**Kick-off: palm-sized quadcopter that docks on a hovercraft hull**

Our toy customers want one radio-controlled craft for the living room and the garden pond. It is a small quadcopter that flies alone and, set on a separate hull, runs as a hovercraft over smooth floors and calm water. It must drive forward and steer in both forms. Buyers are families, so this is a cheap product. We plan 100,000 a year.

Targets:

- **Size:** the docked toy goes into an existing packing tray with 160 x 140 x 65 mm of room.
- **Mass:** 50 g or less, docked.
- **Supply:** 3.7 V nominal, 12 W average in a hover, 6 minutes of flight. The battery comes out without tools and is charged away from the toy, from USB.
- **Radio:** our existing 2.4 GHz handset, with 40 m of range outdoors.
- **Change of form:** by hand, without tools. The hull is the only piece that comes away.
- **Water:** it floats with the motors stopped and bears splashes. It need not survive a capsize.
- **Safety:** fingers, curtains and chair legs must be kept off the propellers. A jammed propeller or a lost signal must not leave the motors powered.
- **Knocks:** a fall from 1 m onto a wooden floor. The user must be able to change a propeller without tools.

We are a toy maker with our own toolroom, a moulding shop and an assembly line. Around us are the usual suppliers: sheet metal, turned parts, castings, wire forms, thermoformed and foamed goods, printed parts, electronics assembly, cells, motors and fasteners. Use whichever suits the volume and the price.

Please come back with a layout, a parts list and an honest verdict on every target above.

The designer's answer:

**Four motors for two kinds of travel**

In the air I need four upright rotors. On the hull I need air pressed under it, a push forward, and a way to steer. Fixed upright rotors can't push, because a quadcopter moves by leaning and a hull on the floor can't lean. Separate thrust motors would work, but each adds 2.56 g, plus its mount and propeller, that does nothing in flight.

So the front pair stays upright and feeds the cushion, and the rear pair folds up by 90° and blows aft. Unequal speed steers. The fold turns the intakes forward, so no motor ever reverses. A servo for the fold would be more dead weight, so the user turns it by hand.

**The raised duct sets the rotor size**

The tray allows 65 mm of height, and a raised duct stands on edge. A 62 mm ring would leave 3 mm for the hull beneath it. I choose 40 mm propellers in 46 mm rings. With the fold axle 32 mm above the floor, a raised ring runs from 9 to 55 mm, and the stern deck fits at 11 mm with shallow troughs for the rings.

The front rotors stand 55 mm apart and the fold lies 53.5 mm behind them. That leaves 9 mm between the front rings for the nose and 7.5 mm between front and rear rings.

**Thrust, torque and current**

Each propeller goes straight on the shaft of a 7 x 16.5 mm coreless motor of 0.75 ohm and 17,000 rpm/V. At full throttle the motor sees 3.2 V. At 32,000 rpm its back voltage is 32,000 / 17,000 = 1.88 V, so it draws (3.2 − 1.88) / 0.75, or about 1.75 A. That gives about 0.9 mN·m after friction, which is what the propeller takes for an estimated 18 g of thrust.

Four give 72 g, or about 65 g behind the grilles. The craft weighs 46 g, so the ratio is 1.4. The motor's own bushes carry the 0.18 N of thrust.

Full throttle takes 4 x 1.75 = 7 A. A 350 mAh cell rated 25C gives 8.75 A, and the battery's blade connector carries 10 A. The protection board trips between 7.5 and 8.5 A, clear of full throttle and below the cell's rating, which a 9 A board would exceed. Its maker must still confirm so narrow a band. The controller holds full throttle to 7 A by shortening the motors' pulses while the cell is fresh, because 4.2 V would otherwise drive about 8.3 A and could trip the board in flight. A stalled motor would draw over 4 A through a 3 A plug, so the controller ramps up each start and cuts a jammed motor within 0.1 s.

**A fold that doesn't rattle**

Both rear ducts are one moulding on a 6 mm axle, so they can't take different angles. The rotor axes cross the fold axis, so thrust puts no moment on the fold.

The axle lies in open saddles in the frame's tail, and the canopy closes them with two vees. A spring finger presses a tooth into a notch in the axle and pushes the axle up into the vees, which takes out the play. Relying on friction alone would leave the flight angle to wear.

The finger is part of the battery bay, so it costs no extra piece. In flight it stays bent by 0.5 mm and presses with an estimated 3.8 N. Over the crest it bends 1.45 mm, so 3.8 x 1.45 / 0.5 = 11 N. The worst section is 12 mm from the tooth, 4.4 wide and 2.5 thick: 11 x 12 / (4.4 x 2.5² / 6) = 29 MPa, where ABS yields at about 40. Repeated folding, and creep when the craft is stored flat, are still to be tested. If the finger cracks or slackens, the bay needs a springier plastic such as acetal. With the ducts raised the finger is relaxed, so storage on the hull doesn't make it creep.

**A hull that can't flood**

A thin formed shell would be light, but two shafts of about 43 mm pierce it, and it would need a sealed double skin. I use solid closed-cell foam, expanded polypropylene of 45 g/l, moulded in a shut mould. At 150 g/l the hull alone would weigh 32 g.

The foam grips each front ring by 0.4 mm on the radius, over the two thirds of its circumference that the tray leaves free, and carries it on a ledge. The shafts open into one chamber 3 mm deep, of about 87 cm². It runs from 23 mm ahead of the front rotors to 69 mm behind them, so its middle lies close under the centre of mass.

The docked toy weighs 56 g, so the cushion needs 0.056 x 9.81 / 0.0087 = 63 Pa. The front propellers load their discs with 0.16 N / 0.00126 m² = 127 Pa. Leakage under the rim decides the rest, and only a test will settle it. The front pair lifts 33 g at most against 46 g, but it pulls ahead of the centre of mass, so the foam's grip on the front rings must keep the nose down at full throttle.

**Guards that come off**

Each duct carries a black grille of glass-filled nylon with eight spokes. Three sloped tongues snap under ledges in the duct, so the grille pulls off by its spokes and the propeller can be changed. The propeller keeps at least 0.7 mm from the grille's hoop.

**Materials and tools at 100,000 a year**

Every rigid plastic piece that we make is injection moulded. The frame, rear frame, canopy, motor cups and battery bay are ABS, which is tough and takes a good surface. The propellers and battery case are PP, and the nose lens is smoked polycarbonate.

I shape the pieces for straight-pull tools. Hooks are formed through windows and pockets have draft. Only the canopy needs a slide, for the lens hole. The circuit board is 0.8 mm FR4.

**Leads and aerial**

Each motor has two 0.6 mm leads that leave through a window in its cup. The front pairs run in a channel along an arm. The rear pairs must cross the fold, so they lie in a slot along the axle, leave it in the middle in a slack bow, and are pinched in a 1.1 mm fork on the frame. All end in plugs on the board. The aerial is 30 mm of wire, a quarter wave at 2.4 GHz.

**Assembly and service**

1. Press the motors into their cups and clip the cups under the ducts. Fit the propellers, lay the rear leads along the axle, then fit the grilles.
2. Lay the rear frame in its saddles.
3. Fix the board with two screws and plug in the motors.
4. Cement the lens into the canopy, seat the canopy and fix it with the tail screw, which holds the fold while the craft is turned over.
5. Put on the battery bay. Two screws pass through bay and frame into the canopy.
6. Slide in the battery and press the craft into the hull.

The battery slides out from the right once the craft is off the hull. Pulling it isolates everything.

**Verdict on the brief**

- **Size:** met, 145 x 124 x 55 mm in a tray of 160 x 140 x 65 mm.
- **Mass:** missed. The craft is 46 g, and the hull is 215 cm³ x 0.045 g = 9.7 g, together about 56 g. Flight doesn't suffer, as the hull stays behind. The grip of so light a foam on the rings is to be tested. Saving the last 6 g there would take out 6 / 0.045 = 133 cm³, over half the hull, so would you accept 56 g plus the new guards?
- **3.7 V:** met, by one lithium cell of 3.7 V nominal.
- **12 W:** missed. A hover takes 46/65 of full thrust, so each motor turns at about 26,900 rpm and draws 1.28 A at 1.58 + 1.28 x 0.75 = 2.54 V. Four take 13 W, and losses in cell and plug make it about 14 W, or 3.8 A. Motor and propeller must be matched again for a 12 W hover with the new guards on, which may cost top thrust.
- **6 minutes:** missed by estimate. 0.35 / 3.8 x 60 = 5.5 minutes, and the new guards will shorten it. A 12 W hover would give 0.35 x 3.7 / 12 x 60 = 6.5 minutes at best, to be proved in flight.
- **Battery out by hand:** met, once the craft is off the hull. A fingernail opens the catch.
- **Charged by USB:** open until the charging lead that comes in the box is drawn. It is to have the toy's blades in a cap over the battery's end. The connector lies 4 mm off the battery's middle, so the cap fits one way only and the poles can't be swapped. The lead's charger gives 0.35 A, which a 0.5 A USB port can feed, and stops at 4.2 V. 0.35 Ah / 0.35 A is an hour, and the last of the charge takes a little longer. The parts list below covers the toy alone, so the lead must still be added to it.
- **Range of 40 m:** to be tested. Please confirm that your handset suits the toy's radio and can choose between air and ground.
- **Change of form:** met by layout, with no tools and only the hull loose. Friction can hold the ducts half-way, so the user must push them to a stop.
- **Flying and steering in the air:** to be tested. The thrust of 1.4 times the weight is an estimate, and the new guards will lower it.
- **Driving and steering on the hull:** to be tested, with the cushion.
- **Floating and splashes:** to be tested. I estimate 6 mm of draught, and the front motor cups hang 11.4 mm above the hull's base. The battery case is welded but open at its connector, and the motors are unsealed. The control board must be varnished first.
- **Propeller guard:** missed for fingers. The rings keep furniture off the tips, but the grille's central opening is 18.8 mm, its spokes leave gaps of up to 15 mm at the hoop and the underside is open between the struts. The grille needs a closed centre and closer spokes, and each duct a guard across its outlet, no lower than the ring because the battery slides in 0.2 mm below the front pair, all with gaps too small for a child's finger or a fold of curtain. Both cost thrust and mass, so the ratio of 1.4 must be worked out again.
- **Jam and lost signal:** cut by the controller, to be tested.
- **Fall from 1 m:** to be tested. The struts and grille spokes are the slender parts.
- **Propeller change:** to be tested. The present grille pulls off by hand, but closer spokes give fingers less hold, so the new grille needs a pull test, and so does the propeller's press fit.
- **Cheap product:** not costed. Parts, tools and assembly must be priced before release. Five screws and one slide keep assembly and tooling simple.

The new guards (closed centres, closer spokes and outlet guards), the drive matched to them and the charging lead aren't in the model below yet. All three hold up its release.

design.py (build123d, millimetres) builds the pieces and their assembly, and ends with product, the parts list, where each made piece names the folder of its shop programs. Its other words: bodies: what moves as one, the first standing still; joins: how the copies of a body hold; joints: a tree, each at 0 in the pose drawn; after: joints that move first; holds_by: the pair that keeps a setting, or hand, or load; stops: copies that meet at the end of a range; followers: pushed along until they touch; cables: drawn only; order: each copy with the way it comes from, and how far; show: about six seconds of the product at work; comes_out: pulls right out; limbs: a latch, tab or flap that bends as part of its piece; yearly: how many are made in a year; spec: the ratings, loads, sizes and flows of such a product; drives: what moves each axis; balances: it walks, flies, swims or balances. Part 1 of 2:

FILE: design.py
"""Palm-sized ducted quadcopter, docked on its foam hovercraft hull with the rear ducts raised.

x points forward from the line of the front rotors, y to the left, z up from the floor.
"""
from functools import cache
from math import copysign, cos, radians, sin, tan

from build123d import *


# ---- Layout
SIDES = (-1, 1)  # right, left
ROTOR_Y = 27.5
RIM_Z = 35
FOLD_X, FOLD_Z = -53.5, 32
FOLD = 90
WAIST_X = FOLD_X / 2
WALL = 1.0
DRAFT, LEAST_DRAFT = 0.8, 0.55
PLAY = 0.1  # least clearance between mouldings

# ---- Ducts; heights count from the rim
DUCT_R, DUCT_BORE_R, DUCT_DEPTH = 23, 21.8, 6.5
BULGE_R, BULGE_ARC, BULGE_LEAD = 24.3, 24, 3
POCKET_R, ROOF = 23.15, 1.1
FRONT_CLOCK, REAR_CLOCK = 65, 121  # first grille lug of the right ducts; the left ones mirror them
FRONT_ARM, REAR_ARM = 128, 90
CAP_R, CAP_TOP, CAP_BOTTOM, CAP_HOLE_R = 4.8, -4.5, -7, 2.4
LOOP_W, LOOP_SLOT, LOOP_IN, LOOP_R = 4.6, 2, 4.65, 5.9
LOOP_BAR, LOOP_END = -10.2, -11.5
STRUT_W, BRACE_W, BRACE_ANGLE, BRACE_FORK, TIE_R = 2.2, 1.2, 31, 2, 13.5
ROOT_R, ROOT_TOP, ROOT_Z, BLADE_ROOT_Z = 3.9, -5.8, -8.8, -10.6  # struts and blade run into the cap at their full depth
LEG_ARC, LEG_NOTCH_W = 36, 3.9  # behind each of them a leg of the cap bears on the motor, in a notch of the cup
STRUT_SIDE = [(22.4, -4.6), (22.4, -DUCT_DEPTH), (17, -DUCT_DEPTH), (12, -8), (CAP_R + 0.1, ROOT_Z), (ROOT_R, ROOT_Z), (ROOT_R, ROOT_TOP)]
BRACE_SIDE = [(22.4, -4.8), (22.4, -DUCT_DEPTH), (17, -7), (CAP_R + 0.1, -7.9), (CAP_R + 0.1, CAP_BOTTOM), (ROOT_R, CAP_BOTTOM), (ROOT_R, -6.1)]
ARM_W, CHANNEL_W = 3.7, 1.6
ARM_WINDOW, ARM_HOOK_Z = (7.6, 10.6), -9.7
BLADE_SIDE = [(22.8, -2.8), (22.7, -8.8), (20, -10), (14, BLADE_ROOT_Z), (ROOT_R, BLADE_ROOT_Z), (ROOT_R, ROOT_TOP), (18, -4.4), (20.9, -3.4)]
BLADE_T, BLADE_CLIP, CLIP_Z = 1.6, (9.5, 12.5), -8.5
LEAD_SLOT_W, LEAD_SLOT_Z, LEAD_MOUTH_W = 1, -1, 3.2  # the rear leads lie in a slot along the axle and leave it in the middle
SLOT_KNEE_R, SLOT_TURN, SLOT_FALL = 22.9, 20, 22  # through the ring the slot turns aft and falls to the side of the blade

# ---- Grilles
HOOP_R, HOOP_T, HOOP_H = 21.7, 0.9, 2.5
EYE_R, EYE_Z, EYE_D = 10, 5.2, 1.2
SPOKES, SPOKE_D, SPOKE_CLOCK = 8, 1.05, -10
SPOKE_KNEE, SPOKE_FOOT = (16.2, 4.65), (20.9, -0.7)
SPOKE_BLEND = [(0, 2.9), (0.6, 1.75), (1.2, 1.2), (2, 0.95)]  # from a spoke's end, width
LUG_ARC, TONGUE_ARC = (-6.5, 2.5), (2.5, 6.5)
TONGUE_R, TONGUE_CREST = 22.25, (-1.7, -1.85)  # the tongue snaps 0.45 under its roof and slopes both ways, so that the grille pulls off by its spokes
LUG_ROOM_R, LUG_SWEEP_R = 23.3, 14  # toward their tips the canopy's wings sweep back so far from the front grilles' rear lugs

# ---- Motors (716 coreless), cups and propellers
MOTOR_D, MOTOR_L, MOTOR_TOP = 7, 16.5, CAP_TOP - WALL  # with its end cap
PIP_H = 0.4  # three pips on the cup's floor crush under a longer motor
CUP_FLOOR = MOTOR_TOP - MOTOR_L - PIP_H
SHAFT_D, SHAFT_L = 0.8, 5.4
VENT_HOLES, VENT_HOLE_D, VENT_HOLE_R = 6, 0.8, 2  # in the motor's face
MOTOR_GRIP, RIB_ARC, RIB_L = 0.2, 10, 11  # three crush ribs in the cup hold the motor
CUP_R, CUP_WINDOW_W, CUP_WINDOW_H = 4.6, 3.6, 5
CUP_TOP, CUP_BOTTOM = CAP_BOTTOM - 0.25, CUP_FLOOR - 1.2
CUP_SLOT_W, LEAD_DROP = 3, 0.9  # the leads leave the face of the motor's end cap and lie so far under it, in a slot of the cup's floor
BARB_W, BARB_R, BARB_Z = 1.7, 5.1, LOOP_BAR + PLAY
HUB_R, HUB_BOTTOM, HUB_TOP, HUB_BORE = 1.8, -4.2, 2, 0.75
PROP_Z, PROP_T, PROP_CAMBER = -2, 0.75, 0.05
# radius, leading edge, trailing edge, blade angle
PROP_ROWS = [(0.9, 1.2, -1.2, 34), (3.6, 2.4, -2.3, 30), (6.3, 3.6, -3.4, 23), (9, 4.6, -4.4, 18), (11.7, 5.3, -5.1, 15),
             (14.4, 5.5, -5.4, 13), (16.6, 5.1, -5.2, 12), (18.3, 4.1, -4.5, 11.5), (19.4, 2.7, -3.3, 11), (20, 1.1, -1.8, 11)]
PROP_CLOCK = {"front right": 52, "front left": 148, "rear right": 18, "rear left": 115}

# ---- Frame
FLOOR_Z = RIM_Z - DUCT_DEPTH
DECK_Z = FLOOR_Z + WALL
SWING_R = 23.5  # room that a rear duct needs to turn
TAIL_HALF = ROTOR_Y - SWING_R
NOSE_X, TAIL_X, WING_Y = 5.6, -63.8, 29
NOSE_SEAT_Z = 32.3
BULGE_ROOM_X, BULGE_ROOM_Y = -28.7, 23
AXLE_D, SADDLE_D, SADDLE_Y, SADDLE_FOOT = 6, 6.2, 2.4, 25.6
RAIL_X, RAIL_FLAT = (-62.5, -42), 6  # the tail's side walls run on below the floor, deepest under the axle
TAIL_RIB_X, TAIL_RIB_Y = (-49, -34), (2, 3.2)
FORK_X, FORK_W, FORK_Z = (-45.5, -44.3), 1.1, 32.7  # a fork pinches the four rear leads, two abreast
VEE_ANGLE, VEE_FOOT = 40, 1.8  # the canopy's two vees, into which the detent finger presses the axle in flight
CAM_W, SEAT_DEPTH, LIP_DEPTH, CREST_R = 3.8, 3.1, 3.6, 4.05  # from the axis: the tooth in the notch for flight, that notch's lips, the crest between the two notches
PADDLE_W, PADDLE_ROWS = 4.2, [(0, 3), (2.6, 3), (4.3, 2), (5.5, 2)]  # radius, thickness
FINGER_W, FINGER_ROOT_W, FINGER_T, FINGER_TIP_T, TOOTH_FLAT = 4.4, 7, 2.8, 1.3, 0.5
FINGER_PRELOAD = 0.5  # in flight the finger stays bent so far and presses with 3.8 N (11 N on the crest); raised it rests, and the hull steadies the rings
TOOTH_TOP = FOLD_Z - SEAT_DEPTH + FINGER_PRELOAD
TOOTH_AFT, TOOTH_FORE = 32, 58  # the slopes of its flanks; the aft one, which the axle presses into the finger, is flatter so that it cannot lock
RAISED_LIP_DEPTH = 3.45
GUSSET_R, GUSSET_ARC, FLANGE_R, FLANGE_ARC, FLANGE_TOP = 20.8, 44, 20, 92, -4.6  # the ring is doubled where the axle enters it
SCREW_D, PILOT_D, CLEAR_D, BOSS_D = 1.4, 1.1, 1.6, 3.1
BODY_SCREWS, TAIL_SCREW, BODY_SCREW_L = [(-6.3, 0), (-35.5, 0)], (-61.3, 0), 10
POST_D, POST_SEAT_Z, SPIGOT_H = 5, 31, 0.8  # the canopy's bosses enter the two posts from above and the bay's spigots from below
BOARD_SCREWS, BOARD_SCREW_L = [(-26.2, -17), (-26.2, 12)], 4
BOARD_Z, BOARD_T, BOARD_X, BOARD_Y, BOARD_GAP = 32, 0.8, (-37.8, -0.6), (-19.6, 21), 0.6
NOSE_LAMP, TAIL_LAMP, LAMP_HOLE_D = (-2.2, 0), (-36.4, 6.5), 2.6  # one behind the lens, one over a hole in the floor

# ---- Canopy
CANOPY_FRONT_R = 22.6
# x, half width of the top, height of its edges, half width at the rim
SPINE_ROWS = [(-66, 3.3, 40.5, 3.9), (-56, 3.5, 42.9, 4.6), (-46, 4, 44.5, 7.6), (-36, 4.8, 45.6, 11), (-26, 5.1, 46.3, 12), (-18, 4.8, 46.4, 11.6),
              (-11, 4.3, 45.6, 9.6), (-5, 3.8, 43.7, 6.9), (0, 3.6, 40.7, 5.1), (3, 3.5, 38.1, 4.4), (5.5, 3.4, 35.6, 3.7)]
SPINE_CROWN, EDGE_R = 0.4, 0.6
SHOULDER_X, SHOULDER_HALF, SHOULDER_LEAN = -46.3, 5.9, 11.5
WING_SPAN = [(0, 43), (10, 42.8), (17, 42.2), (21.5, 41.4), (25, 39.9), (27.7, 37.7), (29.8, 34.9)]  # y, height
WING_CHORD = [(0, 0), (10, 0.2), (19, 1.3), (27, 6)]  # from the waist, drop
WING_X, WING_CORNER_R, WING_EDGE_R = (-50, -3), 1.6, 0.8
WING_BLEND = [0.2, 0.9, 1.3, 1.4, 1.4, 1.4, 1.3, 0.9, 0.2]  # its reach to each side, along the spine
NOSE_FACE = [(2.9, 38.2), (4.5, NOSE_SEAT_Z)]
NOSE_HALF = (3, 4)  # at its seat and at the rim
LENS_Z, LENS_D, LENS_STEM_D, LENS_SEAT_X, NOSE_INSIDE_X = 35.3, 4.1, 2.8, 2.4, 1.2
LINE_W, LINE_DEPTH = 0.3, 0.25
HATCH_LINE = [(-11.2, 0), (-11.2, 4.3), (-16.5, 6.2), (-22.5, 6.7), (-23.8, 5.5), (-32, 5.3), (-34, 6.5), (-43, 4.4), (-43, 0)]
WING_LINE = [(8, 16.9), (4.3, 12.4), (-4.3, 12.4), (-8, 16.9)]  # from the waist

# ---- Battery, which slides in from the right under the waist
PACK_X, PACK_Y, PACK_Z, PACK_WALL = (-31.1, -12.3), 21, (16.3, 28.3), 0.9
CELL, CELL_SEAL, TAB_PITCH = (16, 32, 9.5), 2.5, 7
PAD = (10, 22, 1)  # foam on the cell, squeezed by 0.3, which also lets it swell
WELD_SHEAR, WELD_LAP, WELD_LEAD = 0.2, 0.6, 0.4  # the lid's joint: what melts, over what depth, and its lead-in
GUARD = (13, 0.8, 9)  # the cell's protection board
PLUG_X, PLUG_Y, PLUG_PITCH = -25.7, 18.3, 2.5  # blade battery connector, two poles, 2.5 pitch
PLUG, KNIFE, LEG_PITCH, LEG_D = (6.5, 5.4), (0.6, 4, 4.6), 2.2, 0.9  # its header under the board: body, blade, two legs a blade
SOCKET, SOCKET_SLOT, SOCKET_PIN_D = (6.5, 6, 4.5), (1.1, 5, 3.7), 0.8  # its receptacle in the battery
SLOT_FLARE, FLARE_L, KNIFE_BEVEL = 0.5, 0.9, 0.2  # the slots' mouths flare and the blades are bevelled, so that they guide the battery home
END_STOP = (6, 1.3, 5)  # the rib under the left wing that stops the battery and covers its slots
BAY_PLAY, BAY_T, EAR_W = 0.2, 1.2, 4.6
BAY_FLOOR = PACK_Z[0] - BAY_PLAY
CATCH_X, CATCH_Y, CATCH_ROOT_Y, CATCH_TAB_Y, CATCH_W, CATCH_H = -21.7, -9.5, 2.5, -14, 8, 0.9
CATCH_ROOM = 0.3  # between the hook and the battery's tooth, with the battery at its stop

# ---- Motor plugs: Molex Pico-EZmate, two poles, pressed in from above; the leads leave aft
HEADER, HEADER_PLUG, HEADER_PITCH, HEADER_FLOOR = (4.5, 4.2, 1.4), (3.3, 3, 1.3), 1.2, 0.3
HEADERS = {"front right": (-12.6, -2.7), "front left": (-12.6, 2.7), "rear right": (-34.9, -4.9), "rear left": (-34.9, 4.9)}
AERIAL_PAD = (-29.7, -13.6)
MOTOR_LEAD_D, AERIAL_D, AERIAL_L = 0.6, 0.5, 30
LEAD_RISER_R = 25.2  # the front leads come up through floor and board this far from their motor
PLUG_WAY_R, PLUG_WAY_W = 26.1, 3.8  # and their plugs pass the same way

# ---- Hull
# height, bow, stern, half beam
HULL_ROWS = [(0, 59.7, -78.3, 58.6), (1, 61.3, -79.9, 60.2), (2.8, 62.6, -81.2, 61.5), (5.5, 63.2, -81.8, 62.1), (9.5, 63, -81.6, 62), (14, 61.2, -80.2, 61.2),
             (17.5, 57.2, -77, 58.8), (20.5, 50.5, -71, 54.3), (23, 41, -62, 47.2), (25, 28.5, -48, 37), (26.3, 14, -32, 23)]
HULL_WIDEST_X, HULL_WIDEST_Z, BOW_FULLNESS, STERN_FULLNESS = -2, 5.5, 2.2, 4.8
STERN_DECK_Z, STEP_X = 11, -38.6
STEP_LINE = [(STEP_X, 0), (STEP_X, 28), (-40, 41), (-44, 49.5), (-52, 55.5), (-66, 59.5), (-90, 62)]
COLLAR_TOP, COLLAR_R, COLLAR_FLARE, COLLAR_ROUND = 31.8, 26.6, 0.19, 3
COLLAR_BLEND = 2.5
SEAT_R, SHAFT_R, FOAM_DRAFT = 22.6, 21.5, 2
CHAMBER_DEPTH, CHAMBER_RIM, CHAMBER_CORNER_R = 3, 9, 5
RAKE_X, RAKE_Z = 32, 4.6  # ahead of the chamber's rim the bottom rises to the bow, so that cushion and buoyancy lie under the weight
TROUGH_R, TROUGH_GRIP, TROUGH_FLARE = 24.8, 0.15, 25  # the raised rear rings dip into the stern deck, which wedges their lowest bulges
COAMING_X, COAMING_FOOT, COAMING_DRAFT = -36.3, 20, 5  # the foam rises to the tray's floor round the battery and shuts the cushion's air in
HOLD_Z, HOLD_PLAY = 13.1, 0.35  # floor of the battery's pocket, and the gap at its mouth
VENTS, VENT_D = [(37, -27), (37, 27), (53, -19), (53, 19), (56, 0)], 10  # marks of the mould's steam vents


def lean(height, angle=DRAFT):
    return height * tan(radians(angle))


def block(xs, ys, zs, taper=0.0):
    """A box between limits, drafted from the first of zs toward the second."""
    with BuildPart() as part:
        with BuildSketch(Plane.XY.offset(zs[0])):
            with Locations((sum(xs) / 2, sum(ys) / 2)):
                Rectangle(abs(xs[1] - xs[0]), abs(ys[1] - ys[0]))
        extrude(amount=zs[1] - zs[0], taper=taper)
    return part.part


def turned(profile, arc=(0, 360)):
    """An (r, z) outline revolved about z."""
    with BuildPart() as part:
        with BuildSketch(Plane.XZ.rotated((0, 0, arc[0]))):
            Polygon(*profile, align=None)
        revolve(axis=Axis.Z, revolution_arc=arc[1] - arc[0])
    return part.part


def sector(radii, zs, arc):
    return turned([(radii[0], zs[0]), (radii[1], zs[0]), (radii[1], zs[1]), (radii[0], zs[1])], arc)


def post(d, zs, taper=DRAFT):
    """A round post or hole, d across at the first of zs."""
    return turned([(0, zs[0]), (d / 2, zs[0]), (d / 2 - lean(abs(zs[1] - zs[0]), taper), zs[1]), (0, zs[1])])


def plate(side_view, width, y=0.0):
    """An (x, z) outline, width thick about y."""
    with BuildPart() as part:
        with BuildSketch(Plane.XZ.offset(-y)):
            Polygon(*side_view, align=None)
        extrude(amount=width / 2, both=True)
    return part.part


def pilot(mouth, end):
    """A screw's pilot hole, with a lead-in at its mouth."""
    r, way, cone = PILOT_D / 2, copysign(0.25, end - mouth), lean(abs(end - mouth) / 2, LEAST_DRAFT)
    return turned([(0, mouth), (r + 0.25, mouth), (r + cone, mouth + way), (r - cone, end), (0, end)])


def spigot(root, tip):
    """The chamfered end of a boss."""
    r, way = BOSS_D / 2, copysign(0.25, tip - root)
    return turned([(0, root), (r + lean(abs(tip - root)), root), (r, tip - way), (r - 0.25, tip), (0, tip)])


def seat(mouth, floor):
    """The chamfered hole that takes such a boss."""
    r, way = (BOSS_D + PLAY) / 2 + 0.02, copysign(0.25, floor - mouth)
    return turned([(0, mouth), (r + 0.25, mouth), (r, mouth + way), (r, floor), (0, floor)])


def span(half, about=0.0):
    return (about - half, about + half)


def thirds(first):
    return [Rot(0, 0, first + 120 * k) for k in range(3)]


# ---------------------------------------------------------------- ducts


@cache
def bulge():
    """The swelling of a duct's wall round one grille lug."""
    with BuildPart() as part:
        with BuildSketch(Plane.XY.offset(-DUCT_DEPTH)) as plan:
            Circle(BULGE_R)
            Circle(DUCT_BORE_R + 0.4, mode=Mode.SUBTRACT)
            reach = lean(30, BULGE_ARC / 2)
            Polygon((0, 0), (30, -reach), (30, reach), align=None, mode=Mode.INTERSECT)
            fillet(plan.vertices().sort_by(Axis.X)[-2:], 0.9)
        extrude(amount=DUCT_DEPTH, taper=DRAFT)
    return part.part


def tongue_slot():
    with BuildPart() as part:
        with BuildSketch(Plane.XY.offset(-ROOF).rotated((0, 0, sum(TONGUE_ARC) / 2))):
            with Locations((DUCT_BORE_R + 0.15, 0)):
                Rectangle(1.4, lean(DUCT_R, TONGUE_ARC[1] - TONGUE_ARC[0] + 0.5))
        extrude(amount=-DUCT_DEPTH, taper=-DRAFT)
    return part.part


@cache
def lug_pocket():
    """Room for a lug from above, and for its tongue under a roof from below."""
    with BuildPart() as part:
        add(sector((DUCT_BORE_R - 0.4, POCKET_R), (-HOOP_H, 1), (LUG_ARC[0] - 0.25, LUG_ARC[1] + 0.25)))
        add(tongue_slot())
    return part.part


def loop_window():
    return block((LOOP_IN - 0.05, LOOP_R + 1), span(LOOP_SLOT / 2), (LOOP_BAR, 0), -DRAFT)


def loop_relief():
    """The gap in the cap's skirt behind a loop, which lets it bend from the roof down."""
    return block((2, LOOP_IN), span(LOOP_W / 2), (MOTOR_TOP, CAP_BOTTOM - 0.5), -DRAFT)


def cap_leg(foot):
    """The cap's skirt, drawn down behind a strut; it leads the motor in."""
    bore, top, slim = (MOTOR_D + PLAY) / 2 + 0.01, CAP_BOTTOM + 0.2, lean(CAP_BOTTOM + 0.2 - foot, LEAST_DRAFT + 0.1)
    return turned([(bore, top), (CAP_R - 0.1, top), (CAP_R - 0.1 - slim, foot - 0.1), (bore + 0.3, foot - 0.1), (bore + slim, foot + 0.3)], span(LEG_ARC / 2))


@cache
def motor_cap(arm_foot=ROOT_Z):
    """The cap that takes a motor's head, with three legs, and three loops for its cup; the arm lies along x."""
    bore = (MOTOR_D + PLAY) / 2
    with BuildPart() as part:
        add(turned([(CAP_HOLE_R, CAP_TOP), (CAP_R, CAP_TOP), (CAP_R, CAP_BOTTOM), (bore, CAP_BOTTOM), (bore, MOTOR_TOP), (CAP_HOLE_R, MOTOR_TOP)]))
        fillet(part.edges().group_by(Axis.Z)[-1].sort_by(SortBy.RADIUS)[-1], 0.5)
        add([turn * cap_leg(foot) for turn, foot in zip(thirds(0), (arm_foot, ROOT_Z, ROOT_Z))])
        waist, top, slim = -DUCT_DEPTH, CAP_TOP - 0.1, lean(-DUCT_DEPTH - LOOP_END, 1)
        side = [(3.5, top), (LOOP_R - 0.8, top), (LOOP_R, top - 1), (LOOP_R, waist), (LOOP_R - slim, LOOP_END), (LOOP_IN + 0.25, LOOP_END), (LOOP_IN + 0.05, LOOP_END + 0.4), (LOOP_IN, MOTOR_TOP), (3.5, MOTOR_TOP)]
        front = [(LOOP_W / 2, 0), (LOOP_W / 2, waist), (LOOP_W / 2 - slim, LOOP_END - 0.1)]
        outline = Rot(0, 0, 90) * plate(front + [(-y, z) for y, z in front[::-1]], 4 * LOOP_R)
        loop = plate(side, LOOP_W + 1) & outline
        add([turn * loop_relief() for turn in thirds(60)], mode=Mode.SUBTRACT)
        add([turn * loop for turn in thirds(60)])
        add([turn * loop_window() for turn in thirds(60)], mode=Mode.SUBTRACT)
    return part.part


def duct(clock, side):
    """A ring with three bulges, about its own axis; lug pockets are cut last."""
    d = lean(DUCT_DEPTH)
    with BuildPart() as part:
        add(turned([(DUCT_BORE_R - d, -DUCT_DEPTH), (DUCT_R, -DUCT_DEPTH), (DUCT_R - d, 0), (DUCT_BORE_R + 0.15, 0), (DUCT_BORE_R, -0.25)]))
        add([turn * bulge() for turn in thirds(-side * clock)])
    return part.part


def arm_window():
    return block(ARM_WINDOW, span(CHANNEL_W / 2 - 0.02), (ARM_HOOK_Z, -4), -DRAFT)


@cache
def front_arm():
    """The wide strut that leads to the body: a channel for the leads, with a hook under its window."""
    with BuildPart() as part:
        add(plate(STRUT_SIDE, ARM_W))
        add(block(ARM_WINDOW, (-0.5, ARM_W / 2), (-7.5, ARM_HOOK_Z - WALL), DRAFT))
        add(arm_channel(), mode=Mode.SUBTRACT)
        add(arm_window(), mode=Mode.SUBTRACT)
    return part.part


@cache
def arm_channel():
    (x0, z0), (x1, z1), start = STRUT_SIDE[-1], STRUT_SIDE[0], CAP_R + 0.3
    roof = lambda x: z0 + (z1 - z0) * (x - x0) / (x1 - x0) - 0.95
    return plate([(start, roof(start)), (DUCT_R + 1, roof(DUCT_R + 1)), (DUCT_R + 1, -9), (start, -9)], CHANNEL_W)


def front_duct(side):
    with BuildPart() as part:
        add(duct(FRONT_CLOCK + BULGE_LEAD, side))
        arm, *struts = thirds(-side * FRONT_ARM)
        add([arm * motor_cap(), arm * (front_arm() if side > 0 else mirror(front_arm(), Plane.XZ, mode=Mode.PRIVATE))])
        add([turn * plate(STRUT_SIDE, STRUT_W) for turn in struts])
    return part.part


def clip_slot(side):
    """The room for the leads in the hook on a rear blade, which is open toward the intake."""
    return block(BLADE_CLIP, (-side * BLADE_T / 2, -side * (BLADE_T / 2 + LEAD_SLOT_W)), (CLIP_Z, -6))


def rear_duct(side):
    """A rear duct: two struts, and toward the axle a deep blade with two braces and a tie."""
    with BuildPart() as truss:
        add([plate(BLADE_SIDE, BLADE_T + 0.2) & block((0, 30), span(BLADE_T / 2), (-DUCT_DEPTH, end), DRAFT) for end in (0, -12)])
        brace = plate([(r - BRACE_FORK + 0.2, z) for r, z in BRACE_SIDE], BRACE_W)
        add([Pos(BRACE_FORK, 0) * Rot(0, 0, way * BRACE_ANGLE) * brace for way in SIDES])
        add(Pos(BRACE_FORK, 0) * sector(span(0.55, TIE_R), (-7, -5.7), span(BRACE_ANGLE)))
        under = -HOOP_H - 2 * PLAY
        add(turned([(GUSSET_R, -DUCT_DEPTH), (DUCT_BORE_R + 0.3, -DUCT_DEPTH), (DUCT_BORE_R + 0.3, under), (GUSSET_R + lean(DUCT_DEPTH + under), under)], span(GUSSET_ARC / 2)))
        add(sector((FLANGE_R, DUCT_BORE_R + 0.3), (-DUCT_DEPTH, FLANGE_TOP), span(FLANGE_ARC / 2)))
        # the leads lie in this hook and pass under the tie, so that they can leave neither way
        add(block(BLADE_CLIP, (0, -side * (BLADE_T / 2 + LEAD_SLOT_W + WALL)), (0.1 - DUCT_DEPTH, CLIP_Z - WALL)))
        add(clip_slot(side), mode=Mode.SUBTRACT)
    with BuildPart() as part:
        add(duct(REAR_CLOCK - BULGE_LEAD, side))
        arm, *struts = thirds(-side * REAR_ARM)
        add([arm * motor_cap(BLADE_ROOT_Z), arm * truss.part])
        add([turn * plate(STRUT_SIDE, STRUT_W) for turn in struts])
        add([turn * lug_pocket() for turn in thirds(-side * REAR_CLOCK)], mode=Mode.SUBTRACT)
    return part.part


@cache
def lead_slot():
    """The rear leads' way: through each ring under its grille's hoop, along the axle, and out of a flared mouth in the middle."""
    top, knee, run = AXLE_D / 2 + 0.5, ROTOR_Y - SLOT_KNEE_R, 4.2
    with BuildPart() as ramp:
        add(block((-0.2, run), span(LEAD_SLOT_W / 2), (LEAD_SLOT_Z - run, top), -DRAFT / 2))
        add(plate([(-1, LEAD_SLOT_Z), (0, LEAD_SLOT_Z), (run + 1, LEAD_SLOT_Z - lean(run + 1, SLOT_FALL)), (run + 1, -9), (-1, -9)], 3), mode=Mode.SUBTRACT)
    with BuildPart() as part:
        add(block(span(LEAD_SLOT_W / 2), span(knee), (LEAD_SLOT_Z, top), -DRAFT))
        add([Pos(0, side * knee) * Rot(0, 0, side * (90 + SLOT_TURN)) * ramp.part for side in SIDES])
        half = LEAD_SLOT_W / 2
        add(plate([(-half, 0.1), (half, 0.1), (half + lean(top, 48), top), (-half - lean(top, 20), top)], LEAD_MOUTH_W))
    return part.part


def cam_point(radius, angle):
    """A point of the detent's cam, so many degrees forward of straight down."""
    return (radius * sin(radians(angle)), -radius * cos(radians(angle)))


def flank(depth, slope):
    """How far from its middle a flank of the detent's tooth lies, so deep under its top."""
    return TOOTH_FLAT / 2 + depth / tan(radians(slope))


RAISED_LIP = (RAISED_LIP_DEPTH, -flank(RAISED_LIP_DEPTH - FOLD_Z + TOOTH_TOP, TOOTH_AFT))


def raised_notch():
    """The room in which the detent's tooth lies when the ducts are raised."""
    floor, top = FOLD_Z - TOOTH_TOP - lean(TOOTH_FLAT / 2, TOOTH_AFT), AXLE_D / 2 + 0.5
    return plate([(CREST_R + 1, RAISED_LIP[1]), RAISED_LIP, (floor, 0), (floor - lean(top), top), (CREST_R + 1, top)], CAM_W + 0.6)


def make_rear_frame():
    """Both rear ducts on their axle, lying flat; the origin is the middle of the axle."""
    aft, fore = (flank(LIP_DEPTH - SEAT_DEPTH, slope) for slope in (TOOTH_AFT, TOOTH_FORE))
    with BuildPart() as part:
        add([Pos(0, side * ROTOR_Y, RIM_Z - FOLD_Z) * rear_duct(side) for side in SIDES])
        with BuildSketch(Plane.XZ):
            Circle(AXLE_D / 2)
        extrude(amount=ROTOR_Y - DUCT_R + 0.6, both=True)
        # the detent's cam: a notch for flight, a deeper one whose flank keeps the raised ducts at their stop, and between them a slope to each
        with BuildSketch(Plane.XZ):
            with BuildLine():
                crest = cam_point(CREST_R, FOLD / 2)
                notch = [(-aft, -LIP_DEPTH), (-TOOTH_FLAT / 2, -SEAT_DEPTH), (0, 0.3 - SEAT_DEPTH), (TOOTH_FLAT / 2, -SEAT_DEPTH), (fore, -LIP_DEPTH)]
                Polyline(RAISED_LIP, (RAISED_LIP_DEPTH, 0), (0, 0), (-2.3, -1.7), (-aft - 0.5, -LIP_DEPTH), *notch)
                ThreePointArc(notch[-1], cam_point(CREST_R - 0.22, 27), crest)
                ThreePointArc(crest, cam_point(CREST_R - 0.11, 55), RAISED_LIP)
            make_face()
        extrude(amount=CAM_W / 2, both=True)
        add(raised_notch(), mode=Mode.SUBTRACT)
        # raised, the paddle meets the canopy's cross rib; flat, the forward bulges meet its wings
        add(plate([(-r, t / 2) for r, t in PADDLE_ROWS] + [(-r, -t / 2) for r, t in PADDLE_ROWS[::-1]], PADDLE_W))
        add(lead_slot(), mode=Mode.SUBTRACT)
    return part.part


def spoke_path():
    with BuildLine(Plane.XZ) as path:
        Line((EYE_R, EYE_Z), SPOKE_KNEE)
        TangentArc(SPOKE_KNEE, SPOKE_FOOT, tangent=(SPOKE_KNEE[0] - EYE_R, SPOKE_KNEE[1] - EYE_Z))
    return path.wire()


def spoke_blend(path, end):
    """The flare with which a spoke runs into the eye (end 0) or the hoop (end 1)."""
    with BuildPart() as part:
        for reach, width in SPOKE_BLEND:
            at = abs(end - (reach + end * 0.3) / path.length)
            with BuildSketch(Plane(path @ at, x_dir=(0, 1, 0), z_dir=path % at)):
                Ellipse(width / 2, SPOKE_D / 2 - 0.06)
        loft()
    return part.part


def make_grille():
    path = spoke_path()
    with BuildPart() as spoke:
        with BuildSketch(Plane(path @ 0, z_dir=path % 0)):
            Circle(SPOKE_D / 2)
        sweep(path=path)
        add([spoke_blend(path, end) for end in (0, 1)])
    with BuildPart() as part:
        inside = HOOP_R - HOOP_T
        add(turned([(inside, -HOOP_H), (HOOP_R - 0.2, -HOOP_H), (HOOP_R, -HOOP_H + 0.3), (HOOP_R, 0), (inside, 0)]))
        with Locations((0, 0, EYE_Z)):
            Torus(EYE_R, EYE_D / 2)
        with PolarLocations(0, SPOKES, SPOKE_CLOCK):
            add(spoke.part)
        foot = HOOP_R - 0.1
        tongue = turned([(inside + 0.3, 0.3 - ROOF), (foot, 0.3 - ROOF), *((TONGUE_R, z) for z in TONGUE_CREST), (foot + 0.1, -HOOP_H), (inside + 0.3, -HOOP_H)], TONGUE_ARC)
        lug = sector((inside + 0.3, POCKET_R - 0.15), (-HOOP_H, -0.2), LUG_ARC)
        add([turn * piece for turn in thirds(0) for piece in (lug, tongue)])
    return part.part


def cup_bore():
    bore = (MOTOR_D + PLAY) / 2
    return turned([(0, CUP_FLOOR), (bore, CUP_FLOOR), (bore + lean(CUP_TOP - CUP_FLOOR, LEAST_DRAFT), CUP_TOP - 0.2), (bore + 0.35, CUP_TOP + 0.1), (0, CUP_TOP + 0.1)])


def cup_notches():
    """Room in the cup's rim for the cap's legs, which also clock it."""
    return [turn * block((2, CUP_R + 1), span(LEG_NOTCH_W / 2), (foot - 0.35, CUP_TOP + 0.1), -DRAFT) for turn, foot in zip(thirds(0), (BLADE_ROOT_Z, ROOT_Z, ROOT_Z))]


def cup_window():
    return block((2, 6), span(CUP_WINDOW_W / 2), (CUP_BOTTOM - 0.1, CUP_BOTTOM + CUP_WINDOW_H), 2)


def make_motor_cup():
    """The cup under a motor, in the duct's heights; its window for the leads looks along x."""
    with BuildPart() as part:
        add(turned([(0, CUP_BOTTOM), (CUP_R - lean(BARB_Z - CUP_BOTTOM, LEAST_DRAFT), CUP_BOTTOM), (CUP_R, BARB_Z), (CUP_R, CUP_TOP), (0, CUP_TOP)]))
        fillet(part.edges().sort_by(Axis.Z)[0], 0.8)
        add([cup_bore(), *cup_notches()], mode=Mode.SUBTRACT)
        grip = (MOTOR_D - MOTOR_GRIP) / 2
        rib = turned([(grip, CUP_FLOOR), (grip + WALL / 2, CUP_FLOOR), (grip + WALL / 2, CUP_FLOOR + RIB_L + 1), (grip, CUP_FLOOR + RIB_L)], span(RIB_ARC / 2))
        barb = plate([(4.2, BARB_Z), (BARB_R, BARB_Z), (BARB_R, BARB_Z + 0.5), (CUP_R - 0.15, BARB_Z + 1.7), (4.2, BARB_Z + 1.7)], BARB_W)
        pip = Pos(grip - WALL, 0) * post(0.8, (CUP_FLOOR, CUP_FLOOR + PIP_H), 35)
        add([turn * piece for turn in thirds(60) for piece in (rib, barb, pip)])
        add(cup_window(), mode=Mode.SUBTRACT)
        with BuildSketch(Plane.XY.offset(CUP_FLOOR)):
            SlotCenterPoint((CUP_R / 2, 0), (0, 0), CUP_SLOT_W)
        extrude(amount=CUP_BOTTOM - CUP_FLOOR, taper=-DRAFT, mode=Mode.SUBTRACT)
    return part.part


def blade_line(row, hand, lift=0.0, beyond=0.0):
    """Trailing edge, middle and leading edge of a blade's camber line; hand 1 turns anticlockwise seen from the intake."""
    r, lead, trail, angle = row
    middle, half = (lead + trail) / 2, (lead - trail) / 2
    return [Vector(r, hand * (middle + k * (half + beyond)), PROP_Z + lift + k * lean(half + beyond, angle) + PROP_CAMBER * 2 * half * (1 - (k * (1 + beyond / half)) ** 2))
            for k in (-1, 0, 1)]


def propeller(hand):
    sections = []
    for row in PROP_ROWS:
        half = PROP_T / 2 / cos(radians(row[3]))
        back, face = blade_line(row, hand, half), blade_line(row, hand, -half)
        sections.append(Face(Wire([Edge.make_three_point_arc(*back), Edge.make_line(back[2], face[2]), Edge.make_three_point_arc(*face[::-1]), Edge.make_line(face[0], back[0])])))
    with BuildPart() as blade:
        loft(sections)
    with BuildPart() as part:
        with BuildSketch(Plane.XZ):
            with BuildLine():
                Polyline((0, HUB_TOP), (0, HUB_BOTTOM), (HUB_R, HUB_BOTTOM), (HUB_R, PROP_Z), (HUB_R - 0.05, HUB_TOP - HUB_R))
                TangentArc((HUB_R - 0.05, HUB_TOP - HUB_R), (0, HUB_TOP), tangent=(-0.02, 1))
            make_face()
        revolve(axis=Axis.Z)
        with PolarLocations(0, 2):
            add(blade.part)
        bore, end = HUB_BORE / 2, MOTOR_TOP + SHAFT_L
        add(turned([(0, HUB_BOTTOM), (bore + 0.25, HUB_BOTTOM), (bore, HUB_BOTTOM + 0.3), (bore, end), (0, end)]), mode=Mode.SUBTRACT)
    return part.part


def make_propeller_ccw():
    return propeller(1)


def make_propeller_cw():
    return propeller(-1)


def make_motor():
    """Can of a 716 coreless motor with its bush and vents, in the duct's heights."""
    r, end = MOTOR_D / 2, MOTOR_TOP - MOTOR_L
    with BuildPart() as part:
        add(turned([(0, end), (r - 0.2, end), (r, end + 0.2), (r, MOTOR_TOP - 0.3), (r - 0.3, MOTOR_TOP), (1.4, MOTOR_TOP), (1.2, MOTOR_TOP + 0.6), (0, MOTOR_TOP + 0.6)]))
        add(post(SHAFT_D + 0.04, (end + 2, 0), 0), mode=Mode.SUBTRACT)
        with PolarLocations(VENT_HOLE_R, VENT_HOLES):
            add(post(VENT_HOLE_D, (MOTOR_TOP - 1, MOTOR_TOP + 1), 0), mode=Mode.SUBTRACT)
    return part.part


def make_motor_rotor():
    with BuildPart() as part:
        add(post(SHAFT_D, (MOTOR_TOP - MOTOR_L + 2.05, MOTOR_TOP + SHAFT_L), 0))
        chamfer(part.edges().sort_by(Axis.Z)[-1], 0.1)
    return part.part


# ---------------------------------------------------------------- frame and canopy


def between_ducts(xs, half, front_r, rear_r, z=0.0, bulge_room=None):
    """The cross-shaped plan that the four ducts leave free."""
    with BuildSketch(Plane.XY.offset(z)) as plan:
        with Locations((sum(xs) / 2, 0)):
            Rectangle(xs[1] - xs[0], 2 * half)
        with Locations(*[(0, side * ROTOR_Y) for side in SIDES]):
            Circle(front_r, mode=Mode.SUBTRACT)
        with Locations(*[(FOLD_X - 20, side * ROTOR_Y) for side in SIDES]):
            SlotCenterToCenter(40, 2 * rear_r, mode=Mode.SUBTRACT)
        if bulge_room is not None:
            with Locations(*[(BULGE_ROOM_X + bulge_room - 5, side * (BULGE_ROOM_Y - bulge_room + 5)) for side in SIDES]):
                Rectangle(10, 10, mode=Mode.SUBTRACT)
    return plan.sketch


def make_frame():
    """The two front ducts and the tray between all four, with the fold's saddles in its tail."""
    with BuildPart() as tray:
        extrude(between_ducts((TAIL_X, NOSE_X), WING_Y, DUCT_BORE_R + 0.5, SWING_R, FLOOR_Z, 0), amount=DUCT_DEPTH, taper=DRAFT)
        add(block((NOSE_INSIDE_X - 0.2, NOSE_X + 1), span(8), (NOSE_SEAT_Z, RIM_Z + 1)), mode=Mode.SUBTRACT)
        add(Pos(NOSE_X + 5.3, 0) * post(12, (FLOOR_Z - 1, RIM_Z), -DRAFT), mode=Mode.SUBTRACT)
    with BuildPart() as room:
        extrude(between_ducts((TAIL_X + 1.2, NOSE_INSIDE_X), WING_Y - WALL, DUCT_R - 0.05, SWING_R + WALL, RIM_Z + 0.01, WALL), amount=DECK_Z - RIM_Z - 0.01, taper=DRAFT)
        add([block((TAIL_X, TAIL_RIB_X[0] + 0.8), (side * SADDLE_Y, side * 8), (FLOOR_Z, RIM_Z + 1), DRAFT) for side in SIDES], mode=Mode.SUBTRACT)
    with BuildPart() as part:
        add(tray.part)
        add(room.part, mode=Mode.SUBTRACT)
        for side in SIDES:
            place = Pos(0, side * ROTOR_Y, RIM_Z)
            add(place * front_duct(side))
            add([place * turn * lug_pocket() for turn in thirds(-side * FRONT_CLOCK)], mode=Mode.SUBTRACT)
            arm = place * Rot(0, 0, -side * FRONT_ARM)
            add(arm * (arm_channel() & block((20, 30), span(2), (-7, 0))), mode=Mode.SUBTRACT)
            add(arm * block((DUCT_R + 0.1, PLUG_WAY_R), span(PLUG_WAY_W / 2), (-7, -4)), mode=Mode.SUBTRACT)
        # the tail: two deep rails with the axle's saddles, open upward, and between them a window for the cam
        rail = [(RAIL_X[0], FLOOR_Z), *((x, SADDLE_FOOT) for x in span(RAIL_FLAT / 2, FOLD_X)), (RAIL_X[1], FLOOR_Z)]
        add([plate(rail, TAIL_HALF - SADDLE_Y, side * (TAIL_HALF + SADDLE_Y) / 2) for side in SIDES])
        add([block(TAIL_RIB_X, [side * y for y in TAIL_RIB_Y], (DECK_Z, BOARD_Z), DRAFT) for side in SIDES])
        with BuildSketch(Plane.XZ):
            with Locations((FOLD_X, FOLD_Z)):
                Circle(SADDLE_D / 2)
                Polygon((-SADDLE_D / 2, 0), (SADDLE_D / 2, 0), (SADDLE_D / 2 + 0.05, 2.6), (SADDLE_D / 2 + 0.45, 3.1), (-SADDLE_D / 2 - 0.45, 3.1), (-SADDLE_D / 2 - 0.05, 2.6), align=None)
        extrude(amount=TAIL_HALF + 0.3, both=True, mode=Mode.SUBTRACT)
        add(block(span(CREST_R - 0.3, FOLD_X), span(SADDLE_Y), (FLOOR_Z - 0.1, DECK_Z + 0.2)), mode=Mode.SUBTRACT)
        # the cross wall with the fork for the rear leads
        add(block(FORK_X, span(TAIL_HALF + 0.9), (DECK_Z, RIM_Z), DRAFT))
        mouth = [(FORK_W / 2, FORK_Z), (FORK_W / 2, RIM_Z - 0.4), (FORK_W / 2 + 0.5, RIM_Z + 0.1)]
        add(Pos(sum(FORK_X) / 2, 0) * Rot(0, 0, 90) * plate(mouth + [(-y, z) for y, z in mouth[::-1]], 2), mode=Mode.SUBTRACT)
        # the board lies on all four posts and the tail's ribs
        for at in BOARD_SCREWS:
            add(Pos(*at) * post(BOSS_D + 0.1, (DECK_Z - 0.1, BOARD_Z)))
            add(Pos(*at) * pilot(BOARD_Z, FLOOR_Z - 1), mode=Mode.SUBTRACT)
        for at in BODY_SCREWS:
            add(Pos(*at) * post(POST_D, (DECK_Z - 0.1, BOARD_Z)))
            add([Pos(*at) * hole for hole in (seat(BOARD_Z, POST_SEAT_Z), seat(FLOOR_Z, FLOOR_Z + SPIGOT_H + PLAY), post(CLEAR_D, (FLOOR_Z, BOARD_Z), 0))], mode=Mode.SUBTRACT)
        add([Pos(*TAIL_SCREW) * post(BOSS_D + 0.5, (DECK_Z - 0.1, RIM_Z)), block((TAIL_X + 0.6, TAIL_SCREW[0] + WALL / 2), span(SADDLE_Y + 0.5), (DECK_Z, RIM_Z), DRAFT)])
        add(Pos(*TAIL_SCREW) * post(CLEAR_D, (FLOOR_Z - 0.1, RIM_Z), -DRAFT), mode=Mode.SUBTRACT)
        # the window that holds the battery plug, the tail lamp's hole, and the battery's stop
        add(block(span(PLUG[0] / 2 + PLAY, PLUG_X), span(PLUG[1] / 2 + PLAY, PLUG_Y), (FLOOR_Z - 0.1, DECK_Z + 0.1)), mode=Mode.SUBTRACT)
        add(Pos(*TAIL_LAMP) * post(LAMP_HOLE_D, (FLOOR_Z - 0.1, DECK_Z + 0.1), 0), mode=Mode.SUBTRACT)
        add(block(span(END_STOP[0] / 2, PLUG_X + 0.2), (PACK_Y, PACK_Y + END_STOP[1]), (FLOOR_Z, FLOOR_Z - END_STOP[2]), DRAFT))
    return part.part


@cache
def spine(inset=0.0):
    """The arched back of the canopy, from nose to tail."""
    sections = []
    for k, (x, top, z, foot) in enumerate(SPINE_ROWS):
        before, after = SPINE_ROWS[max(k - 1, 0)], SPINE_ROWS[min(k + 1, len(SPINE_ROWS) - 1)]
        rise, flare = (after[2] - before[2]) / (after[0] - before[0]), (foot - top) / max(z - RIM_Z, 3)
        drop = inset * (1 + rise ** 2) ** 0.5
        top, z = top + flare * drop - inset * (1 + flare ** 2) ** 0.5, z - drop
        low = RIM_Z - 5
        base = top + flare * (z - low)
        with BuildSketch(Plane.YZ.offset(x)) as section:
            with BuildLine():
                Polyline((top, z), (base, low), (-base, low), (-top, z))
                ThreePointArc((-top, z), (0, z + SPINE_CROWN), (top, z))
            make_face()
            fillet(section.vertices().group_by(Axis.Y)[-1], EDGE_R)
        sections.append(section.sketch.face())
    with BuildPart() as part:
        loft(sections)
    return part.part


@cache
def wings(inset=0.0):
    """The crowned body from which both wings are cut."""
    half = WING_SPAN[:0:-1]
    front_view = Edge.make_spline([(-y, z) for y, z in half] + WING_SPAN)
    chord = [(-x, -drop) for x, drop in WING_CHORD[:0:-1]] + [(x, -drop) for x, drop in WING_CHORD]
    sections = []
    for k in range(21):
        at, way = front_view.position_at(k / 20), front_view.tangent_at(k / 20)
        y, z = at.X + inset * way.Y, at.Y - inset * way.X
        with BuildSketch(Plane.XZ.offset(-y)) as section:
            with BuildLine():
                crown = Spline(*[(WAIST_X + x, z + drop) for x, drop in chord])
                Polyline(crown @ 1, ((crown @ 1).X, 20), ((crown @ 0).X, 20), crown @ 0)
            make_face()
        sections.append(section.sketch.face())
    with BuildPart() as part:
        loft(sections)
    return part.part


def tail_shoulder(side, inset):
    """What the tail loses at its side, behind a shoulder."""
    y = SHOULDER_HALF - inset
    with BuildPart() as part:
        with BuildSketch(Plane.XY.offset(RIM_Z - 2)):
            x = SHOULDER_X + inset / 2
            Polygon((x + 8, side * (y + 8)), (x, side * y), (TAIL_X, side * y), (TAIL_X, side * (y + 8)), align=None)
        extrude(amount=14, dir=(0, -side * lean(1, SHOULDER_LEAN), 1))
    return part.part


def wing_blend(valley, faces):
    """The hollow that blends a wing into the spine; it runs out at both ends."""
    sections = []
    for k, reach in enumerate(WING_BLEND):
        at = valley @ (k / (len(WING_BLEND) - 1))
        flank, top = sorted((Vector(0, n.Y, n.Z).normalized() for n in (face.normal_at(at) for face in faces)), key=lambda n: n.Z)
        out = (flank + top).normalized()
        up, along = ((out - n * out.dot(n)).normalized() * reach for n in (flank, top))
        root = at - out * 0.1
        hollow = Edge.make_three_point_arc(root + up, root + (up + along) * 0.33, root + along)
        sections.append(Face(Wire([hollow, *Wire.make_polygon([root + along, root - out * 0.3, root + up], close=False).edges()])))
    with BuildPart() as part:
        loft(sections)
    return part.part


def canopy_body(inset=0.0):
    """The canopy's outside, or with inset the room in it."""
    low = RIM_Z - 4
    front_r, rear_r, half = CANOPY_FRONT_R + inset - lean(4, 1), SWING_R + inset - lean(4, 1), WING_Y - inset * 1.4
    with BuildPart() as wing:
        with BuildSketch(Plane.XY.offset(low)) as plan:
            add(between_ducts((WING_X[0] + inset, WING_X[1] - inset), half, front_r, rear_r))
            with Locations(*[Pos(0, side * ROTOR_Y) * Rot(0, 0, -side * (FRONT_CLOCK + 120)) * Pos(LUG_ROOM_R - LUG_SWEEP_R, 0) for side in SIDES]):
                Circle(LUG_SWEEP_R + front_r - CANOPY_FRONT_R, mode=Mode.SUBTRACT)
            fillet([v for v in plan.vertices() if half / 2 < abs(v.Y) < half - 1], 2 * LUG_SWEEP_R - inset)
            fillet([v for v in plan.vertices() if abs(v.Y) > half - 1], WING_CORNER_R - inset)
        extrude(amount=18, taper=1)
        add(wings(inset), mode=Mode.INTERSECT)
        if not inset:
            fillet(wing.faces().filter_by(GeomType.BSPLINE).sort_by(Axis.Z)[-1].edges(), WING_EDGE_R)
    with BuildPart() as part:
        extrude(between_ducts((TAIL_X + inset, NOSE_INSIDE_X if inset else NOSE_X), half, front_r, rear_r, low), amount=18, taper=1)
        add(spine(inset), mode=Mode.INTERSECT)
        add(wing.part)
        if not inset:
            valleys = [e for e in part.edges() if e.length > WING_Y and SPINE_ROWS[4][1] + 1 < abs((e @ 0.5).Y) < SPINE_ROWS[4][3]]
            add([wing_blend(valley, [face for face in part.faces() if valley in face.edges()]) for valley in valleys])
        add([tail_shoulder(side, inset) for side in SIDES], mode=Mode.SUBTRACT)
        split(bisect_by=Plane.XY.offset(RIM_Z - inset))
    return part.part


def panel_lines():
    """Grooves round the hatch on the back and across each wing."""
    hatch = HATCH_LINE[1:-1] + [(x, -y) for x, y in HATCH_LINE[-2:0:-1]]
    runs = [hatch + hatch[:1]] + [[(WAIST_X + x, side * y) for x, y in WING_LINE] for side in SIDES]
    with BuildPart() as part:
        with BuildSketch(Plane.XY.offset(RIM_Z + 2)):
            for run in runs:
                for a, b in zip(run, run[1:]):
                    SlotCenterPoint(((a[0] + b[0]) / 2, (a[1] + b[1]) / 2), b, LINE_W)
        extrude(amount=12)
        add([Pos(0, 0, -LINE_DEPTH) * top for top in (spine(), wings())], mode=Mode.SUBTRACT)
    return part.part


def vee():
    """The room for the axle under the canopy: two flanks that it bears on, and a flat clear of it."""
    flank = [((AXLE_D / 2 + 0.03 - z * cos(radians(VEE_ANGLE))) / sin(radians(VEE_ANGLE)), z) for z in (VEE_FOOT - 0.1, AXLE_D / 2 + 0.2)]
    return Pos(FOLD_X, 0, FOLD_Z) * plate(flank + [(-x, z) for x, z in flank[::-1]], 2 * TAIL_HALF + 1)


def chin(xs, top=RIM_Z):
    """The nose runs on below the rim, between the rings."""
    foot, rim = NOSE_HALF
    half = [(foot, NOSE_SEAT_Z), (foot + (rim - foot) * (top - NOSE_SEAT_Z) / (RIM_Z - NOSE_SEAT_Z), top)]
    return Pos(sum(xs) / 2, 0) * Rot(0, 0, 90) * plate(half + [(-y, z) for y, z in half[::-1]], xs[1] - xs[0])


def make_canopy():
    (x0, z0), (x1, z1) = NOSE_FACE
    rake = (x1 - x0) / (z0 - z1)
    with BuildPart() as part:
        add(canopy_body())
        add(chin((NOSE_INSIDE_X + 0.2, NOSE_X)))
        add(plate([(x0 - 3 * rake, z0 + 3), (x1 + rake, z1 - 1), (9, z1 - 1), (9, z0 + 3)], 14), mode=Mode.SUBTRACT)
        add(canopy_body(WALL), mode=Mode.SUBTRACT)
        add(panel_lines(), mode=Mode.SUBTRACT)
        # the wing lines run on down the walls
        for side in SIDES:
            for x, radius, centre in ((WING_LINE[0][0], CANOPY_FRONT_R, 0), (WING_LINE[-1][0], SWING_R, FOLD_X)):
                way = Vector(WAIST_X + x - centre, side * (WING_LINE[0][1] - ROTOR_Y))
                groove = plate([(radius - 1, RIM_Z - 1), (radius + 0.2, RIM_Z - 1), (radius + 0.2 + lean(10, 1), RIM_Z + 9), (radius - 1, RIM_Z + 9)], LINE_W)
                add(Pos(centre, side * ROTOR_Y) * Rot(0, 0, Vector(1, 0).get_signed_angle(way, Vector(0, 0, 1))) * groove, mode=Mode.SUBTRACT)
        # screw bosses, the rib that stops the paddle, the rib that shuts the leads' fork, and pads over the saddles, up to the roof
        (knee, thick), roof, saddle = PADDLE_ROWS[2], 48, span(SADDLE_D / 2 - PLAY, FOLD_X)
        inside = [Pos(*at) * spigot(roof, POST_SEAT_Z) for at in BODY_SCREWS] + [Pos(*TAIL_SCREW) * post(BOSS_D, (RIM_Z, roof), -DRAFT)]
        inside += [block((FOLD_X + thick / 2, FOLD_X + thick / 2 + 1.1), span(3.4), (FOLD_Z + knee + PLAY, roof), -LEAST_DRAFT)]
        inside += [block(span(0.45, sum(FORK_X) / 2), span(1.5), (RIM_Z + PLAY, roof), -LEAST_DRAFT)]
        inside += [block(saddle, (side * (SADDLE_Y + PLAY), side * 3.4), (RIM_Z, roof), -DRAFT) for side in SIDES]
        add([piece & spine(WALL / 2) for piece in inside])
        add([Pos(*at) * pilot(POST_SEAT_Z, EAR_Z + BODY_SCREW_L + 0.6) for at in BODY_SCREWS], mode=Mode.SUBTRACT)
        add(Pos(*TAIL_SCREW) * pilot(RIM_Z, FLOOR_Z + BODY_SCREW_L + 0.6), mode=Mode.SUBTRACT)
        # tongues that close the saddles, each with a vee over the axle
        add([block(saddle, (side * (SADDLE_Y + PLAY), side * (TAIL_HALF - 0.2)), (RIM_Z, FOLD_Z + VEE_FOOT)) for side in SIDES])
        add(vee(), mode=Mode.SUBTRACT)
        add(lens_hole(), mode=Mode.SUBTRACT)
    return part.part

def lens_hole(reach=NOSE_X):
    r, stem = LENS_D / 2 + 0.1, (LENS_STEM_D + PLAY) / 2
    return Pos(0, 0, LENS_Z) * Rot(0, 90, 0) * turned([(0, NOSE_INSIDE_X - 0.4), (stem, NOSE_INSIDE_X - 0.4), (stem, LENS_SEAT_X), (r, LENS_SEAT_X), (r + lean(reach - LENS_SEAT_X, 1), reach), (0, reach)])


def make_lens():
    """The nose window; z = 0 is the shoulder that it is cemented to."""
    r, stem, length = LENS_D / 2, LENS_STEM_D / 2, LENS_SEAT_X - NOSE_INSIDE_X + 0.2
    with BuildPart() as part:
        with BuildSketch(Plane.XZ):
            with BuildLine():
                Polyline((0, 1.6), (0, -length), (stem - 0.3, -length), (stem, 0.3 - length), (stem, 0), (r, 0), (r, 0.9))
                TangentArc((0, 1.6), (r, 0.9), tangent=(1, 0))
            make_face()
        revolve(axis=Axis.Z)
    return part.part


# ---------------------------------------------------------------- hull


def hull_plan(z, bow, stern, beam):
    points = []
    for k in range(40):
        c, s = cos(radians(9 * k)), sin(radians(9 * k))
        length, n = (bow - HULL_WIDEST_X, BOW_FULLNESS) if c > 0 else (HULL_WIDEST_X - stern, STERN_FULLNESS)
        reach = (abs(c) ** n + abs(s) ** n) ** (-1 / n)
        points.append(Vector(HULL_WIDEST_X + length * c * reach, beam * s * reach, z))
    return Face(Wire([Edge.make_spline(points, periodic=True, parameters=list(range(41)))]))


@cache
def hull_skin():
    with BuildPart() as part:
        loft([hull_plan(*row) for row in HULL_ROWS])
    return part.part


def air_chamber():
    """The shallow room under the hull that both shafts feed, inside one flat rim."""
    _, bow, stern, beam = HULL_ROWS[0]
    plans = []
    for z, rim in ((-1, CHAMBER_RIM - 0.3), (CHAMBER_DEPTH, CHAMBER_RIM + 0.9)):
        with BuildSketch(Plane.XY.offset(z)) as plan:
            add(hull_plan(0, bow - rim, stern + rim, beam - rim))
            with Locations((RAKE_X - rim, 0)):
                Rectangle(bow, 2 * beam, align=(Align.MIN, Align.CENTER), mode=Mode.SUBTRACT)
            fillet(plan.vertices().group_by(Axis.X)[-1], CHAMBER_CORNER_R)
        plans.append(plan.sketch.face())
    with BuildPart() as part:
        loft(plans, ruled=True)
    return part.part


def pocket(xs, ys, floor):
    """A drafted pocket in the hull, so wide where the tray's floor covers it."""
    return block(xs, ys, (FLOOR_Z, floor), FOAM_DRAFT)


def vent_marks(skin):
    """The shallow rings and dots that the mould's steam vents leave in the foam."""
    dots = [Vector(), *(spot.position for r, n in ((1.7, 6), (3.3, 11)) for spot in PolarLocations(r, n).locations)]
    with BuildPart() as part:
        for at in VENTS:
            point, normal = skin.find_intersection_points(Axis((*at, RIM_Z), (0, 0, -1)))[0]
            with BuildSketch(Plane(point, z_dir=normal).offset(0.5)):
                Circle(VENT_D / 2 + 0.2)
                Circle(VENT_D / 2 - 0.2, mode=Mode.SUBTRACT)
                with Locations(*dots):
                    Circle(0.4)
        extrude(amount=-2)
        add(Pos(-0.06, 0, -0.15) * hull_skin(), mode=Mode.SUBTRACT)
    return part.part
